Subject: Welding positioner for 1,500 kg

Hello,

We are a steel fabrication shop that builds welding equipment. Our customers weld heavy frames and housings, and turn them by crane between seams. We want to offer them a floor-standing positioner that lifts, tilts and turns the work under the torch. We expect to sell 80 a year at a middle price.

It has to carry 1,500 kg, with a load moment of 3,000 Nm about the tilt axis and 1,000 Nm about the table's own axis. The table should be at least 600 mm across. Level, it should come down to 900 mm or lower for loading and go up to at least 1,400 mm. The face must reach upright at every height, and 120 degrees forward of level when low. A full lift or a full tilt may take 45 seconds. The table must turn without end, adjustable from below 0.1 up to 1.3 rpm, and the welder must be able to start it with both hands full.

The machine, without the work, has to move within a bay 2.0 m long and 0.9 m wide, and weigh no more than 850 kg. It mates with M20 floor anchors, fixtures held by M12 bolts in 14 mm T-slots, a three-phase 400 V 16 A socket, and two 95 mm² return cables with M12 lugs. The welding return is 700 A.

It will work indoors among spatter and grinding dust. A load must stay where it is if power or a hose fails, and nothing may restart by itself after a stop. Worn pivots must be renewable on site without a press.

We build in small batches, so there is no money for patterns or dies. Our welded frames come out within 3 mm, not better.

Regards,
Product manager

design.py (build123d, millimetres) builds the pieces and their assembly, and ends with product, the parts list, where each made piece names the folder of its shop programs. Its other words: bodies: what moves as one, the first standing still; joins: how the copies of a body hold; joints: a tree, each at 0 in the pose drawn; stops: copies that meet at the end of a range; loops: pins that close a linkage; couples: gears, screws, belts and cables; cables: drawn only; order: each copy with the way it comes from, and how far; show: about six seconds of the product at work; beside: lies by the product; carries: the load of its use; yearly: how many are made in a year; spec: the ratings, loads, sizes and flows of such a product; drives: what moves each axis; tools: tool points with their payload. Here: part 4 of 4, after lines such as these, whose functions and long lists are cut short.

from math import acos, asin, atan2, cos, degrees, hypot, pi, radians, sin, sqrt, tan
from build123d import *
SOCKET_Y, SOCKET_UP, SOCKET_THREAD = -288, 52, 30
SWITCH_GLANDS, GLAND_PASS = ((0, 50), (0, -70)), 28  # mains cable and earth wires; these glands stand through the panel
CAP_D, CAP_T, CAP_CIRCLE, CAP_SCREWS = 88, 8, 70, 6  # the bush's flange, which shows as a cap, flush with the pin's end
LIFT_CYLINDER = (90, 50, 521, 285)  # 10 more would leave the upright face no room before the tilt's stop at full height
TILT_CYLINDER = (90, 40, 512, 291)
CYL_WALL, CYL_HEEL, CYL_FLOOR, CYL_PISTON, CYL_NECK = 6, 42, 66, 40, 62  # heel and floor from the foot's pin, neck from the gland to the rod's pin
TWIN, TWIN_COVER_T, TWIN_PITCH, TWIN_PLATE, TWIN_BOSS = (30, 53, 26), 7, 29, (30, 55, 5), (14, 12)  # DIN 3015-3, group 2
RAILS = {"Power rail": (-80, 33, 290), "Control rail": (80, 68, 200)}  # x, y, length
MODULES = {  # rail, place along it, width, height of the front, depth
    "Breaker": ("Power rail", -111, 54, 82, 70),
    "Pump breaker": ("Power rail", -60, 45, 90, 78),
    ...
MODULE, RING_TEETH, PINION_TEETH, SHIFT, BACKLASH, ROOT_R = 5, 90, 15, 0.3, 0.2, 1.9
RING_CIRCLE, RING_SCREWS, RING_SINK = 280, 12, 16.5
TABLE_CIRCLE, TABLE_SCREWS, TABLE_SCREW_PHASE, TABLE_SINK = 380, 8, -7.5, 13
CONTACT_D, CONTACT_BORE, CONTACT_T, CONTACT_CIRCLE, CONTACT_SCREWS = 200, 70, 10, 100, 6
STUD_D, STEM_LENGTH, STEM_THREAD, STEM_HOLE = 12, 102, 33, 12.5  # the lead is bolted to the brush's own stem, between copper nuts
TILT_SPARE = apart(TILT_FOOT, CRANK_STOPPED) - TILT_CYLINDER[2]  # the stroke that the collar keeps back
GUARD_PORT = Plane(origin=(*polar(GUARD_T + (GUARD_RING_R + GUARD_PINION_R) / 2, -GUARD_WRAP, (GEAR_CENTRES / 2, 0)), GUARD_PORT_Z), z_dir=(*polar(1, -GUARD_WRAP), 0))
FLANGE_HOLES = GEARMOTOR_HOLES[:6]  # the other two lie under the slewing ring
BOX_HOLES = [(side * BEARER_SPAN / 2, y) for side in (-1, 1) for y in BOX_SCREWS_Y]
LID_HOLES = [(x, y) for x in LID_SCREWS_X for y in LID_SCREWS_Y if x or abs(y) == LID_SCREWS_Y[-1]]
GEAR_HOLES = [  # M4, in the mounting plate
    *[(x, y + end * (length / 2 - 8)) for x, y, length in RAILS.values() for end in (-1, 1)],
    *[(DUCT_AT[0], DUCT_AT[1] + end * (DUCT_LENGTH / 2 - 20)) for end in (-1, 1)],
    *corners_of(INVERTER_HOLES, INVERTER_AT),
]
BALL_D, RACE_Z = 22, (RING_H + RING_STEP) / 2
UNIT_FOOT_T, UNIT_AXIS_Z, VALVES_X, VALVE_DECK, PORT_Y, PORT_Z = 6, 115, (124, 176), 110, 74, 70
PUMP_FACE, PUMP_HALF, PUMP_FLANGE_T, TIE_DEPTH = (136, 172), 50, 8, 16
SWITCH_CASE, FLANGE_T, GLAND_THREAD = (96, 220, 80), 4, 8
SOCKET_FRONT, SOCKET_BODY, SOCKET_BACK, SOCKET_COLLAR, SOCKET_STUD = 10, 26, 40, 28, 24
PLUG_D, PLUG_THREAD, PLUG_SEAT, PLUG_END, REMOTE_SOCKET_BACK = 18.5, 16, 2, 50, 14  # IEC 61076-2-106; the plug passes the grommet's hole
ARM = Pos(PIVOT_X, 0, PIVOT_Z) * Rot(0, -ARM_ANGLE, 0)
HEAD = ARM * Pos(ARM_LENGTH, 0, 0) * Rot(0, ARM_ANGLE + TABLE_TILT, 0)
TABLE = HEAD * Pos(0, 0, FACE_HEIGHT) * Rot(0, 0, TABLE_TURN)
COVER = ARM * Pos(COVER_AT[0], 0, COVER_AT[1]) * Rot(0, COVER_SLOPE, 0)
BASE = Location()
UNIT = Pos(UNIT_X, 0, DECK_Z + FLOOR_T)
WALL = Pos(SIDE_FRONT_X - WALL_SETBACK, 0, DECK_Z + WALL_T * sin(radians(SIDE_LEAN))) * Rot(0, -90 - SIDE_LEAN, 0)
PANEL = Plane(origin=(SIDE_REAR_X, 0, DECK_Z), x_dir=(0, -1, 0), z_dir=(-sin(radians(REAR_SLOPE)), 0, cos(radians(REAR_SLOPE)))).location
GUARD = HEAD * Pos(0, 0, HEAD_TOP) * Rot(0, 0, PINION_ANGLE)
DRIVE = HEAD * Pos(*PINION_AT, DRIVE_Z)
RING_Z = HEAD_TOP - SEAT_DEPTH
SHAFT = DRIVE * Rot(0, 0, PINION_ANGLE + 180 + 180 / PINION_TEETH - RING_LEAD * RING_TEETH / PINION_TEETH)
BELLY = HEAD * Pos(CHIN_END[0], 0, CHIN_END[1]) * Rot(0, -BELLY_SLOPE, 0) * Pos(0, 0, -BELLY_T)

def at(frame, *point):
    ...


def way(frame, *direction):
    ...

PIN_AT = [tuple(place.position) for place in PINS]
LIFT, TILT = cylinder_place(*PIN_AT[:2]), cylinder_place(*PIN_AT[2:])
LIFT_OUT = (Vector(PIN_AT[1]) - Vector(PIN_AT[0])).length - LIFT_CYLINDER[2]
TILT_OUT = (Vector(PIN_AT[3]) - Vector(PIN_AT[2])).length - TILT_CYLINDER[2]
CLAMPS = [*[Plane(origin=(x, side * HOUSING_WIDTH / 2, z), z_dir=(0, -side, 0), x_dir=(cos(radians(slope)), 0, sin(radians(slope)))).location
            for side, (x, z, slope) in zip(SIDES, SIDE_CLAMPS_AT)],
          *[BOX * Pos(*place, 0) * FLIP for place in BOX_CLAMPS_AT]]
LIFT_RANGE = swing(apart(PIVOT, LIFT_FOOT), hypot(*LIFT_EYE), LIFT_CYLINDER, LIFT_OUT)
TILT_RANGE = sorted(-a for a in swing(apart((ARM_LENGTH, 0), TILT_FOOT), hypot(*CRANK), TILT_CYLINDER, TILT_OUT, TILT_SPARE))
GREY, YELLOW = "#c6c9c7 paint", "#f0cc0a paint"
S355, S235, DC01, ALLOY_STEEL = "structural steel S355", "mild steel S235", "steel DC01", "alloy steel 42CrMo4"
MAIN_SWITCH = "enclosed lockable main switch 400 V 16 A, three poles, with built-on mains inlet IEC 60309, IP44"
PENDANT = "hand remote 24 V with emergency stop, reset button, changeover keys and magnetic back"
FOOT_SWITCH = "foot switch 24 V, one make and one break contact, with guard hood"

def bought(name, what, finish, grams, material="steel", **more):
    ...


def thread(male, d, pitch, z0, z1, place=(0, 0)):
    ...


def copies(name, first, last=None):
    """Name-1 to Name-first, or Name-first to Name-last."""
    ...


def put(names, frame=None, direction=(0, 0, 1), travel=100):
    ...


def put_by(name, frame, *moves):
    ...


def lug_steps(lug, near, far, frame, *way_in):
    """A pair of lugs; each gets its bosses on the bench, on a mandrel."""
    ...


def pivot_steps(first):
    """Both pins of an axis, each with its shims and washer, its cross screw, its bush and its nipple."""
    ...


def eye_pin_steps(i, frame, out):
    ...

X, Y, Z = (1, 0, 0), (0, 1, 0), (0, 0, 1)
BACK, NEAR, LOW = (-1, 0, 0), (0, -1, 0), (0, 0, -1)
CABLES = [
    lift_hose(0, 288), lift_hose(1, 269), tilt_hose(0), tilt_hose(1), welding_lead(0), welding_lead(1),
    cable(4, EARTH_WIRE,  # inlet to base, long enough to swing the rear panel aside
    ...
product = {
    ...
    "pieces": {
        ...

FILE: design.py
        **bought("Terminal nut", "brass cap nut M12, insulated", "black plastic", 60, "brass", threads=[thread(False, STUD_D, 1.75, 0, SOCKET_STUD + 2)]),
        **bought("Socket nut", "lock nut M30x1.5", "black plastic", 6, "PA6", threads=[thread(False, SOCKET_THREAD, 1.5, 0, 7)]),
        **bought("Main switch", MAIN_SWITCH, "light grey plastic", 850, "PC", threads=[thread(False, 16, 1.5, 0, GLAND_THREAD + 2, p) for p in SWITCH_GLANDS]),
        **bought("Switch knob", MAIN_SWITCH, "red plastic", 30, "PA6"), **bought("Mains inlet", MAIN_SWITCH, "red plastic", 140, "PA6"),
        **bought("Earth terminal", "ring terminal M4, 2.5 mm2", "tin", 1, "copper"),
        **bought("Remote", PENDANT, "#dcdcd8 plastic", 600, "PC"), **bought("Remote keys", PENDANT, "dark grey plastic", 120, "PA6"),
        **bought("Stop button", PENDANT, "red plastic", 40, "PA6"), **bought("Reset button", PENDANT, "blue plastic", 10, "PA6"),
        **bought("Remote socket", "circular panel socket M16, 19 poles, 24 V", "nickel", 20, "brass",
                 threads=[thread(True, 16, 1.5, 0, -8), thread(True, PLUG_THREAD, 0.75, PLUG_SEAT, PLUG_SEAT + 7)]),
        **bought("Remote plug", "circular plug M16, 19 poles, 24 V, keyed, with cable clamp", "nickel", 35, "brass",
                 threads=[thread(False, PLUG_THREAD, 0.75, PLUG_SEAT, PLUG_SEAT + 7)]),
        **bought("Foot switch", FOOT_SWITCH, "#e8740c paint", 900, "aluminium"), **bought("Pedal", FOOT_SWITCH, "black plastic", 400, "PA6"),
        **bought("Power rail", "top-hat rail EN 60715 35 x 7.5 x 290", "zinc steel", 95), **bought("Control rail", "top-hat rail EN 60715 35 x 7.5 x 200", "zinc steel", 65),
        **bought("Wiring duct", "slotted wiring duct 30 x 40", "grey plastic", 60, "PVC"),
        **bought("Inverter", "frequency inverter 400 V 0.75 kW with brake output", "dark grey plastic", 1100, "PC"),
        **bought("Breaker", "circuit breaker 400 V, 3 poles, C10", "white plastic", 340, "PA6"),
        **bought("Pump breaker", "thermal overload relay 400 V 2.5 to 4 A, automatic reset", "light grey plastic", 290, "PA6"),
        **bought("Pump contactor", "contactor 400 V 9 A, coil 24 V, with mirror contact", "light grey plastic", 330, "PA6"),
        **bought("Drive contactor", "contactor 400 V 9 A, coil 24 V, with mirror contact", "light grey plastic", 330, "PA6"),
        **bought("Safety relay", "emergency stop relay 24 V, two channels, with monitored manual reset and feedback loop", "yellow plastic", 190, "PA6"),
        **bought("Power supply", "isolating power supply, two phases 400 V to 24 V 3.75 A, short-circuit proof", "blue plastic", 420, "PC"),
        **bought("Valve relays", "relay module, six two-pole changeover relays 24 V 6 A", "orange plastic", 260, "PA6"),
        **bought("Power terminals", "terminal block, 8 ways with earth clamps, 400 V 24 A", "grey plastic", 100, "PA6"),
        **bought("Terminals", "terminal block, two decks of 14 ways, with earth clamps, 24 V", "grey plastic", 210, "PA6"),
        **bought("Circlip", "circlip DIN 471 40x1.75", "blackened steel", 6, "spring steel", flexible=True),
        **bought("Grease nipple", "grease nipple DIN 71412 A M8x1", "zinc steel", 4, threads=[thread(True, 8, 1, 0, -5.5)]),
        **bought("Grommet", "rubber grommet 20 x 9", "black rubber", 4, "rubber"), **bought("Blind grommet", "blind rubber grommet 20", "black rubber", 5, "rubber"),
        **bought("Edge trim", "rubber edge trim for 5 mm plate, cut to length", "black rubber", 20, "rubber"),
        **bought("Gland nut", "gland lock nut M16x1.5", "black plastic", 2, "PA6", threads=[thread(False, 16, 1.5, 0, 5)]),
        **bought("Spacer", "spacer sleeve 5.3 x 10 x 6", "zinc steel", 3), **bought("Lid sleeve", "spacer sleeve 5.3 x 10 x 2.5", "zinc steel", 1),
        **bought("Thrust washer", "hardened thrust washer LS 5070", "steel", 59, "steel"),
        **bought("Pivot shim", "pack of shim rings DIN 988 50x62", "steel", 25), **bought("Pin shim", "pack of shim rings DIN 988 40x50", "steel", 22),
        **bought("Clamp plate", "weld plate DIN 3015-3, group 2, M8", GREY, 70, S235, threads=[thread(False, 8, 1.25, 0, TWIN_BOSS[1])]),
        **bought("Hose clamp", "twin clamp DIN 3015-3, 2 x 13.5, with cover plate", "green plastic", 60, "PP"),
        **bought("Lead clamp", "twin clamp DIN 3015-3, 2 x 17, with cover plate", "green plastic", 55, "PP"),
        **bought("Cable clamp", "twin clamp DIN 3015-3, bushed to 7 and 10, with cover plate", "green plastic", 60, "PP"),
        # Pin, lock, keeper, pinion, flange, ring, table, contact, holder and unit screws are set with threadlocker; ring and table screws are of grade 10.9.
        **{name: {"bought": size} for name, size in {
            "Gland": "GLAND M16", "Panel screw": "ISO7380 M6x16", "Box screw": "ISO7380 M5x12", "Lid screw": "ISO7380 M5x10",
            "Clamp screw": "ISO4762 M8x35", "Service screw": "ISO7380 M6x16", "Guard screw": "ISO7380 M6x12",
            "Panel washer": "ISO7089 M6", "Service washer": "ISO7089 M6", "Keeper screw": "ISO4762 M6x16", "Level screw": "ISO4762 M4x20",
            "Switch screw": "ISO7380 M5x16", "Switch nut": "ISO7040 M5", "Earth bolt": "ISO7380 M4x12", "Earth nut": "ISO10511 M4", "Unit washer": "ISO7089 M8",
            "Rail screw": "ISO7380 M4x6", "Junction screw": "ISO7380 M4x6", "Earth screw": "ISO7380 M4x6", "Unit screw": "ISO4762 M8x16",
            "Spacer screw": "ISO4762 M5x20", "Spacer nut": "ISO7040 M5", "Valve screw": "ISO4762 M5x50", "Tie bolt": "ISO4762 M8x120",
            "Magnet": "MAGNET 20x3", "Flange screw": "ISO4762 M8x35", "Contact screw": "ISO10642 M6x20",
            "Pinion screw": "ISO10642 M10x25", "Ring screw": "ISO4762 M12x65", "Holder washer": "ISO7089 M6", "Holder screw": "ISO7380 M6x20"}.items()},
        **{name: {"bought": "ISO4032 M12", "material": "copper", "finish": "copper"} for name in ("Stem nut", "Lug nut")},
        "Tank seal": {"bought": "ORING 122x3", "material": "rubber NBR"},
        "Pin screw": {"bought": "ISO10642 M6x20", "finish": GREY}, "Lock screw": {"bought": "ISO10642 M10x40", "finish": GREY},
        "Cover screw": {"bought": "ISO7380 M8x12", "finish": "zinc steel"},
        "Table screw": {"bought": "ISO4762 M12x40", "finish": "blackened steel"},
    },
    "bodies": {
        "base": ["Leg-1"],

        "arm": [
            *copies("Cheek", 2), "Torsion tube-1", *copies("Arm lug", 2), *copies("Box bearer", 2), "Back plate-1", *copies("Lead guide", 2), *copies("Edge trim", 2),
            *copies("Cover tab", 4), "Cover-1", *copies("Cover screw", 4), "Grommet-1", "Blind grommet-1", "Remote-1", "Remote keys-1", "Stop button-1", *copies("Magnet", 2),
            "Reset button-1", *copies("Pin keeper", 2, 3), *copies("Keeper screw", 3, 6),
            *copies("Pivot bush", 4), *copies("Pin screw", 4 * CAP_SCREWS), *copies("Lug boss", 4), *copies("Cylinder pin", 2, 3), *copies("Circlip", 2, 3),
            *copies("Pin shim", 2, 3), *copies("Clamp plate", 3, 4), *copies("Clamp screw", 3, 4), "Lead clamp-2", "Hose clamp-1",
            "Box rim-1", "Lid gasket-1", "Box lid-1", *copies("Lid sleeve", len(LID_HOLES)), *copies("Lid screw", len(LID_HOLES)),
            "Control box-1", "Box end-1", "Socket end-1", *copies("Box screw", len(BOX_HOLES)), *copies("Gland", 6), *copies("Gland nut", 7), "Remote socket-1", "Remote plug-1",
            "Mounting plate-1", *copies("Spacer", 4), *copies("Spacer screw", 4), *copies("Spacer nut", 4), *copies("Rail screw", len(GEAR_HOLES)),
            *copies("Earth terminal", 2, 3), *copies("Earth terminal", 6, 7), *copies("Earth screw", 2, 3), "Earth bolt-2", "Earth nut-2",
            "Wiring duct-1", "Inverter-1", *[f"{name}-1" for name in (*RAILS, *MODULES)]],
        "head": [
            "Head plate-1", *copies("Head side", 2), *copies("Pivot block", 2), *copies("Head rib", 2), *copies("Head front", 2), *copies("Lug boss", 5, 6), "Lead guide-3", "Edge trim-3",
            *[copy for name in ("Pivot pin", "Lock screw", "Pivot shim", "Thrust washer") for copy in copies(name, 3, 4)],
            "Pin keeper-4", *copies("Keeper screw", 7, 8), *copies("Service washer", 8), "Level switch-1", *copies("Level screw", 2),
            "Near service cover-1", "Far service cover-1", *copies("Service screw", 8), "Cylinder pin-4", "Circlip-4", "Gearmotor-1", *copies("Flange screw", len(FLANGE_HOLES)),
            "Inner ring-1", *copies("Ring screw", RING_SCREWS), "Gear guard-1", *copies("Guard foot", 3), *copies("Guard screw", 3), "Earth terminal-4", "Earth screw-4",
            "Blind grommet-2", *copies("Holder washer", 4), *copies("Holder screw", 4), "Pin shim-4", *copies("Grease nipple", 3, 6),
            *[copy for name in ("Brush holder", "Brush spring", "Brush", "Stem nut", "Cable lug", "Lug nut") for copy in copies(name, 2)]],
        "table": ["Faceplate-1", "Toothed ring-1", *copies("Table screw", TABLE_SCREWS), "Contact ring-1", *copies("Contact screw", CONTACT_SCREWS)],
        "pinion": ["Output shaft-1", "Key-1", "Pinion-1", "End washer-1", "Pinion screw-1"],
        "pump": ["Pump rotor-1", "Pump shaft-1"],
        "lift barrel": ["Lift barrel-1"], "lift rod": ["Lift rod-1"], "tilt barrel": ["Tilt barrel-1"], "tilt rod": ["Tilt rod-1", "Stop collar-1"],
    },
    "joins": [
        *[[a, b, "weld"] for i in (1, 2) for a, b in (  # MAG fillet and flare welds, the same on both sides
            *[(f"Leg-{i}", other) for other in (*copies("Cross member", 3), *copies("Foot pad", 2 * i - 1, 2 * i), f"Side plate-{i}", f"Lifting eye-{i}")],
            *[(f"Side plate-{i}", other) for other in (f"Pivot boss-{i}", "Front wall-1", "Floor plate-1", f"Clamp plate-{i}")],
            *[(f"Base lug-{i}", other) for other in copies("Cross member", 2, 3)],
            *[(f"Cheek-{i}", other) for other in ("Torsion tube-1", *copies("Box bearer", 2), "Back plate-1", *copies("Cover tab", 2 * i - 1, 2 * i))],
            ("Torsion tube-1", f"Arm lug-{i}"), ("Torsion tube-1", f"Lead guide-{i}"),
            (f"Base lug-{i}", f"Base boss-{i}"), *[(f"Arm lug-{i}", f"Lug boss-{n}") for n in (i, i + 2)], (f"Head rib-{i}", f"Lug boss-{i + 4}"),
            *[("Head plate-1", other) for other in (f"Head side-{i}", f"Pivot block-{i}", f"Head rib-{i}", f"Head front-{i}")],
            (f"Head side-{i}", f"Pivot block-{i}"), (f"Head side-{i}", f"Head front-{i}"), (f"Head rib-{i}", f"Head front-{i}"))],
        ["Head side-1", "Lead guide-3", "weld"], ["Floor plate-1", "Cross member-1", "weld"],
        *[["Control box-1", other, "weld"] for other in ("Box end-1", "Socket end-1", "Box rim-1", *copies("Clamp plate", 3, 4))],  # TIG, tight all round
        *[["Box rim-1", end, "weld"] for end in ("Box end-1", "Socket end-1")],
        *[["Gear guard-1", foot, "weld"] for foot in copies("Guard foot", 3)],
        *[[f"{name}-1", f"{sizes[0]}-1", "snap"] for name, sizes in MODULES.items()],
        ["Grommet-1", "Cover-1", "snap"], ["Blind grommet-1", "Cover-1", "snap"], ["Blind grommet-2", "Gear guard-1", "snap"],
        *[[trim, plate, "snap"] for trim, plate in zip(copies("Edge trim", 4), [*copies("Lead guide", 3), "Front wall-1"])],  # its lips grip the edge
        *[[magnet, other, how] for magnet in copies("Magnet", 2) for other, how in (("Remote-1", "glue"), ("Cover-1", "magnet"))],
    ],
    # The arm is a plain lever and the tilt cylinder stands on it. The face goes from level to upright at every height, and to 135 deg up to
    # the arm's 20 deg. The level switch keeps it between 2 deg back and 135 deg forward, so a table that was loaded level goes up level.
    "joints": [
        {"name": "lift", "type": "hinge", "on": "base", "moves": "arm", "at": at(ARM, 0, 0, 0), "axis": NEAR, "range": LIFT_RANGE},
        {"name": "tilt", "type": "hinge", "on": "arm", "moves": "head", "at": at(HEAD, 0, 0, 0), "axis": Y, "range": TILT_RANGE},
        {"name": "rotation", "type": "hinge", "on": "head", "moves": "table", "at": at(HEAD, 0, 0, RING_Z + RACE_Z), "axis": way(HEAD, *Z)},
        {"name": "pinion", "type": "hinge", "on": "head", "moves": "pinion", "at": at(DRIVE, 0, 0, 0), "axis": way(HEAD, *Z)},
        {"name": "pump", "type": "hinge", "on": "base", "moves": "pump", "at": at(UNIT, 0, PUMP_HALF, UNIT_AXIS_Z), "axis": Y},  # no axis: it feeds both cylinders
        {"name": "lift foot", "type": "hinge", "on": "base", "moves": "lift barrel", "at": PIN_AT[0], "axis": Y},
        {"name": "lift stroke", "type": "slide", "on": "lift barrel", "moves": "lift rod", "at": at(LIFT, 0, 0, LIFT_CYLINDER[2] - CYL_NECK), "axis": way(LIFT, *Z),
         "range": [-LIFT_OUT, LIFT_CYLINDER[3] - LIFT_OUT]},
        {"name": "tilt foot", "type": "hinge", "on": "arm", "moves": "tilt barrel", "at": PIN_AT[2], "axis": Y},
        {"name": "tilt stroke", "type": "slide", "on": "tilt barrel", "moves": "tilt rod", "at": at(TILT, 0, 0, TILT_CYLINDER[2] - CYL_NECK), "axis": way(TILT, *Z),
         "range": [TILT_SPARE - TILT_OUT, TILT_CYLINDER[3] - TILT_OUT]},
    ],
    "stops": [{"joint": "tilt", "at": TILT_RANGE[1], "between": ["Stop collar-1", "Tilt barrel-1"]}],
    "loops": [{"between": ["lift rod", "arm"], "at": PIN_AT[1], "axis": Y}, {"between": ["tilt rod", "head"], "at": PIN_AT[3], "axis": Y}],
    "couples": [{"follows": "pinion", "drive": "rotation", "ratio": -RING_TEETH / PINION_TEETH, "between": ["Pinion-1", "Toothed ring-1"]}],
    # The cylinders count at 175 bar and their shortest levers, less the friction of seals and pins, and the tilt cylinder as it pulls (89 kN; 135 deg forward in 25 s, back in 31);
    # the gear motor through 1,080:1. The load-holding valves stand as the cylinders' brakes, and their speeds are means over the stroke
    "drives": [
        {"joint": "lift", "by": ["Lift barrel-1", "Lift rod-1"], "rated": 27000, "peak": 27000, "speed": 1.6, "brake": True},
        {"joint": "tilt", "by": ["Tilt barrel-1", "Tilt rod-1"], "rated": 3000, "peak": 3300, "speed": 4.8, "brake": True},
        {"joint": "rotation", "by": ["Gearmotor-1", "Output shaft-1"], "rated": 1000, "peak": 1450, "speed": 7.8, "brake": True},
    ],
    "tools": [{"on": "Faceplate-1", "at": at(TABLE, 0, 0, 0), "payload_kg": 1500}],
    "carries": [{"on": ["Faceplate-1"], "newtons": 15000}],
    "beside": ["Foot switch-1", "Pedal-1"],
    "cables": CABLES,
    # Base, arm and head are each welded in a jig, with their lugs on mandrels. The arm's lugs are bored in line on the torsion tube before the
    # cheeks go on, and the ribs on the head plate before the sides do. The lift and tilt axes, which are open from both sides, are then bored
    # parallel to these bores, and the weldments are painted before anything else goes on them.
    "order": [
        put("Cross member-2"), put(["Cross member-1", "Cross member-3"], BASE),
        put("Leg-1", BASE, NEAR), put("Leg-2", BASE, Y), put(copies("Foot pad", 4), BASE, LOW, 30), *lug_steps("Base lug", "Base boss-1", "Base boss-2", BASE),
        put(copies("Side plate", 2), BASE), put("Clamp plate-1", BASE, Y), put("Clamp plate-2", BASE, NEAR),
        put_by("Pivot boss-1", BASE, (0, 30, 0), (0, 0, 200)), put_by("Pivot boss-2", BASE, (0, -30, 0), (0, 0, 200)),
        put(copies("Lifting eye", 2), BASE), put_by("Floor plate-1", BASE, (0, 0, 20), (-700, 0, 0)), put("Front wall-1", WALL, LOW, 150),
        put("Edge trim-4", WALL, LOW, 60),
        put("Welding socket-1", WALL, LOW, 80), put_by("Socket nut-1", WALL, (0, 0, 70), (400, 0, 0)), put("Terminal nut-1", WALL, LOW, 40),
        *[put_by(name, WALL, (0, 0, 40), (400, 0, 0)) for name in ("Cable lug-3", "Cable lug-4", "Lug nut-3")],
        {"group": "power unit", "steps": [
            put(["Pump block-1", "Pump shaft-1"]), {"group": "tank", "steps": [put("Oil tank-1"), put("Tank seal-1", BASE, Y, 20)]},
            put("@tank", BASE, NEAR, 220), put(["Pump motor-1", "Pump rotor-1"], BASE, Y),
            put(copies("Tie bolt", 4), BASE, Y, 260), put("Junction box-1", BASE, X), put(copies("Junction screw", 2), BASE, X)]},
        put_by("@power unit", BASE, (0, 0, 5), (-600, 0, 0)), put(copies("Unit washer", 4), BASE, Z, 400), put(copies("Unit screw", 4), BASE, Z, 400),
        put("Earth terminal-1", BASE, Z, 400), put("Earth screw-1", BASE, Z, 400),
        put(copies("Solenoid valve", 2), BASE, Z, 300), put(copies("Valve screw", 8), BASE, Z, 300),
        *[put(name, CLAMPS[i], Z, 50) for i, name in ((0, "Lead clamp-1"), (0, "Clamp screw-1"), (1, "Cable clamp-1"), (1, "Clamp screw-2"))],
        put(["Lift barrel-1", "Lift rod-1"], LIFT, Z, 300), *eye_pin_steps(1, BASE, (0, 0, 500)),
        {"group": "arm", "steps": [
            put("Torsion tube-1"), *lug_steps("Arm lug", ["Lug boss-1", "Lug boss-3"], ["Lug boss-2", "Lug boss-4"], ARM, (-1, 0, -1)), put(copies("Lead guide", 2), ARM, LOW),
            put("Cheek-1", BASE, NEAR), put(copies("Box bearer", 2), ARM), put("Cheek-2", BASE, Y),
            put("Back plate-1", ARM, BACK), put(copies("Cover tab", 4), COVER), put(copies("Edge trim", 2), ARM, X),
            put("Earth terminal-2", ARM, BACK), put("Earth screw-2", ARM, BACK), put("Earth terminal-3", ARM, X), put("Earth screw-3", ARM, X),
            put(["Tilt barrel-1", "Tilt rod-1", "Stop collar-1"], TILT, Z, 600), *eye_pin_steps(3, ARM, (-60, 0, -200))]},
        put("@arm", ARM, Z, 700), *pivot_steps(1), *eye_pin_steps(2, ARM, (0, 0, -200)),
        {"group": "head", "steps": [
            put("Head plate-1"), put(copies("Head front", 2), HEAD, X), *lug_steps("Head rib", "Lug boss-5", "Lug boss-6", HEAD, BACK, 350),
            put("Head side-1", BASE, NEAR), put("Head side-2", BASE, Y), put(copies("Pivot block", 2), HEAD, Z, 120), put("Lead guide-3", HEAD, LOW, 150),
            put("Edge trim-3", HEAD, LOW, 150),
            put("Earth terminal-4", HEAD, LOW, 250), put("Earth screw-4", HEAD, LOW, 250), put(copies("Grease nipple", 5, 6), HEAD, LOW, 250),
            put("Level switch-1", HEAD, LOW, 250), put(copies("Level screw", 2), HEAD, LOW, 250),
            *[step for i in (1, 2) for step in (
                {"group": f"brush {i}", "steps": [put(f"Brush holder-{i}"), put(f"Brush spring-{i}", HEAD), put(f"Brush-{i}", HEAD, Z, 180), put(f"Stem nut-{i}", HEAD, LOW, 40)]},
                put(f"@brush {i}", HEAD, LOW, 320))],
            *[put(copies(name, count), HEAD, LOW, 250) for name, count in (("Holder washer", 4), ("Holder screw", 4), ("Cable lug", 2), ("Lug nut", 2))],
            put(["Inner ring-1", "Toothed ring-1"], HEAD), put(copies("Ring screw", RING_SCREWS), HEAD),
            {"group": "rotation drive", "steps": [
                put(["Gearmotor-1", "Output shaft-1"]), put("Key-1", SHAFT, X, 30), put("Pinion-1", HEAD), put("End washer-1", HEAD), put("Pinion screw-1", HEAD)]},
            put("@rotation drive", HEAD, LOW, 350), put(copies("Flange screw", len(FLANGE_HOLES)), HEAD),
            {"group": "guard", "steps": [put("Gear guard-1"), put(copies("Guard foot", 3), HEAD, LOW, 30), put("Blind grommet-2", GUARD * GUARD_PORT.location, Z, 30)]},
            put("@guard", HEAD), put(copies("Guard screw", 3), HEAD)]},
        put("@head", HEAD, Z, 500), *pivot_steps(3), *eye_pin_steps(4, HEAD, (0, 0, -200)),
        put(["Near service cover-1", "Far service cover-1"], BELLY, (0.3, 0, -1), 80), *[put(copies(name, 8), BELLY, LOW, 30) for name in ("Service washer", "Service screw")],
        {"group": "faceplate", "steps": [put("Faceplate-1"), put("Contact ring-1", HEAD, LOW), put(copies("Contact screw", CONTACT_SCREWS), HEAD, LOW, 40)]},
        put("@faceplate", HEAD), put(copies("Table screw", TABLE_SCREWS), HEAD),
        {"group": "switchgear", "steps": [
            put("Mounting plate-1"), put(["Power rail-1", "Control rail-1", "Wiring duct-1", "Inverter-1"], ARM),
            put(copies("Rail screw", len(GEAR_HOLES)), ARM, Z, 150), put([f"{name}-1" for name in MODULES], ARM, Z, 150)]},
        {"group": "control box", "steps": [
            put("Control box-1"), put("Box end-1", BASE, Y, 30), put("Socket end-1", BASE, NEAR, 30), put("Box rim-1", ARM, Z, 30),
            put(copies("Clamp plate", 3, 4), ARM, LOW, 30), put(["Lead clamp-2", "Hose clamp-1"], ARM, LOW, 30), put(copies("Clamp screw", 3, 4), ARM, LOW, 50),
            put(copies("Gland", 6), ARM, LOW, 30), put("Remote socket-1", BASE, NEAR, 30),
            put(copies("Gland nut", 6), ARM, Z, 170), put_by("Gland nut-7", ARM, (0, 20, 0), (0, 0, 100)),
            put("Earth terminal-7", ARM, LOW, 30), put("Earth bolt-2", ARM, LOW, 30), put("Earth terminal-6", ARM, Z, 170), put("Earth nut-2", ARM, Z, 170),
            put(copies("Spacer", 4), ARM, Z, 170), put("@switchgear", ARM, Z, 170), put(copies("Spacer screw", 4), ARM, Z, 170), put(copies("Spacer nut", 4), ARM, LOW, 30)]},
        put("@control box", ARM, Z, 300), put(copies("Box screw", len(BOX_HOLES)), ARM, Z, 120), put("Lid gasket-1", ARM, Z, 120),
        put(copies("Lid sleeve", len(LID_HOLES)), ARM, Z, 120), put("Box lid-1", ARM, Z, 120), put(copies("Lid screw", len(LID_HOLES)), ARM, Z, 120),
        put("Cover-1", ARM, Z, 250), put(copies("Cover screw", 4), COVER, Z, 30),
        put_by("Remote plug-1", ARM, (0, -15, 0), (0, 0, -200)), put(["Grommet-1", "Blind grommet-1"], BASE, NEAR, 30),
        {"group": "rear panel", "steps": [
            put("Rear panel-1"), put(["Main switch-1", "Switch knob-1", "Mains inlet-1"], PANEL),
            put(copies("Switch screw", 4), PANEL), put(copies("Switch nut", 4), PANEL, LOW, 50), put(copies("Gland", 8, 9), PANEL, LOW, 50),
            put(["Gland-7", "Earth bolt-1"], PANEL, Z, 30), put(["Gland nut-8", "Earth terminal-5"], PANEL, LOW, 50), put("Earth nut-1", PANEL, LOW, 50)]},
        put("@rear panel", PANEL, Z, 200), put(copies("Panel washer", 4), PANEL, Z, 30), put(copies("Panel screw", 4), PANEL, Z, 30),
        {"group": "remote", "steps": [put(["Remote-1", "Remote keys-1", "Stop button-1", "Reset button-1"]), put(copies("Magnet", 2), COVER, LOW, 20)]},
        put("@remote", COVER), put(["Foot switch-1", "Pedal-1"], BASE, Y),
    ],
    "show": [
        {"move": {"lift": -8, "tilt": -42}, "seconds": 1.2},
        {"move": {"lift": 42, "tilt": 8, "pump": 1800}, "seconds": 1.8},
        {"move": {"tilt": 98, "rotation": 120}, "seconds": 1.6},
        {"move": {"rotation": 300}, "seconds": 1.2, "steady": True},
        {"move": {"lift": 0, "tilt": 0, "rotation": 360}, "seconds": 1.6},
    ],
    "spec": {"grams": 730000, "volts": 400, "watts": 2000,  # 2.5 kVA connected
             "loads": [{"joint": "tilt", "newton_metres": 3000}, {"joint": "rotation", "newton_metres": 1000},
                       {"in": "Lift barrel-1", "bar": 175}, {"in": "Tilt barrel-1", "bar": 175}]},
}
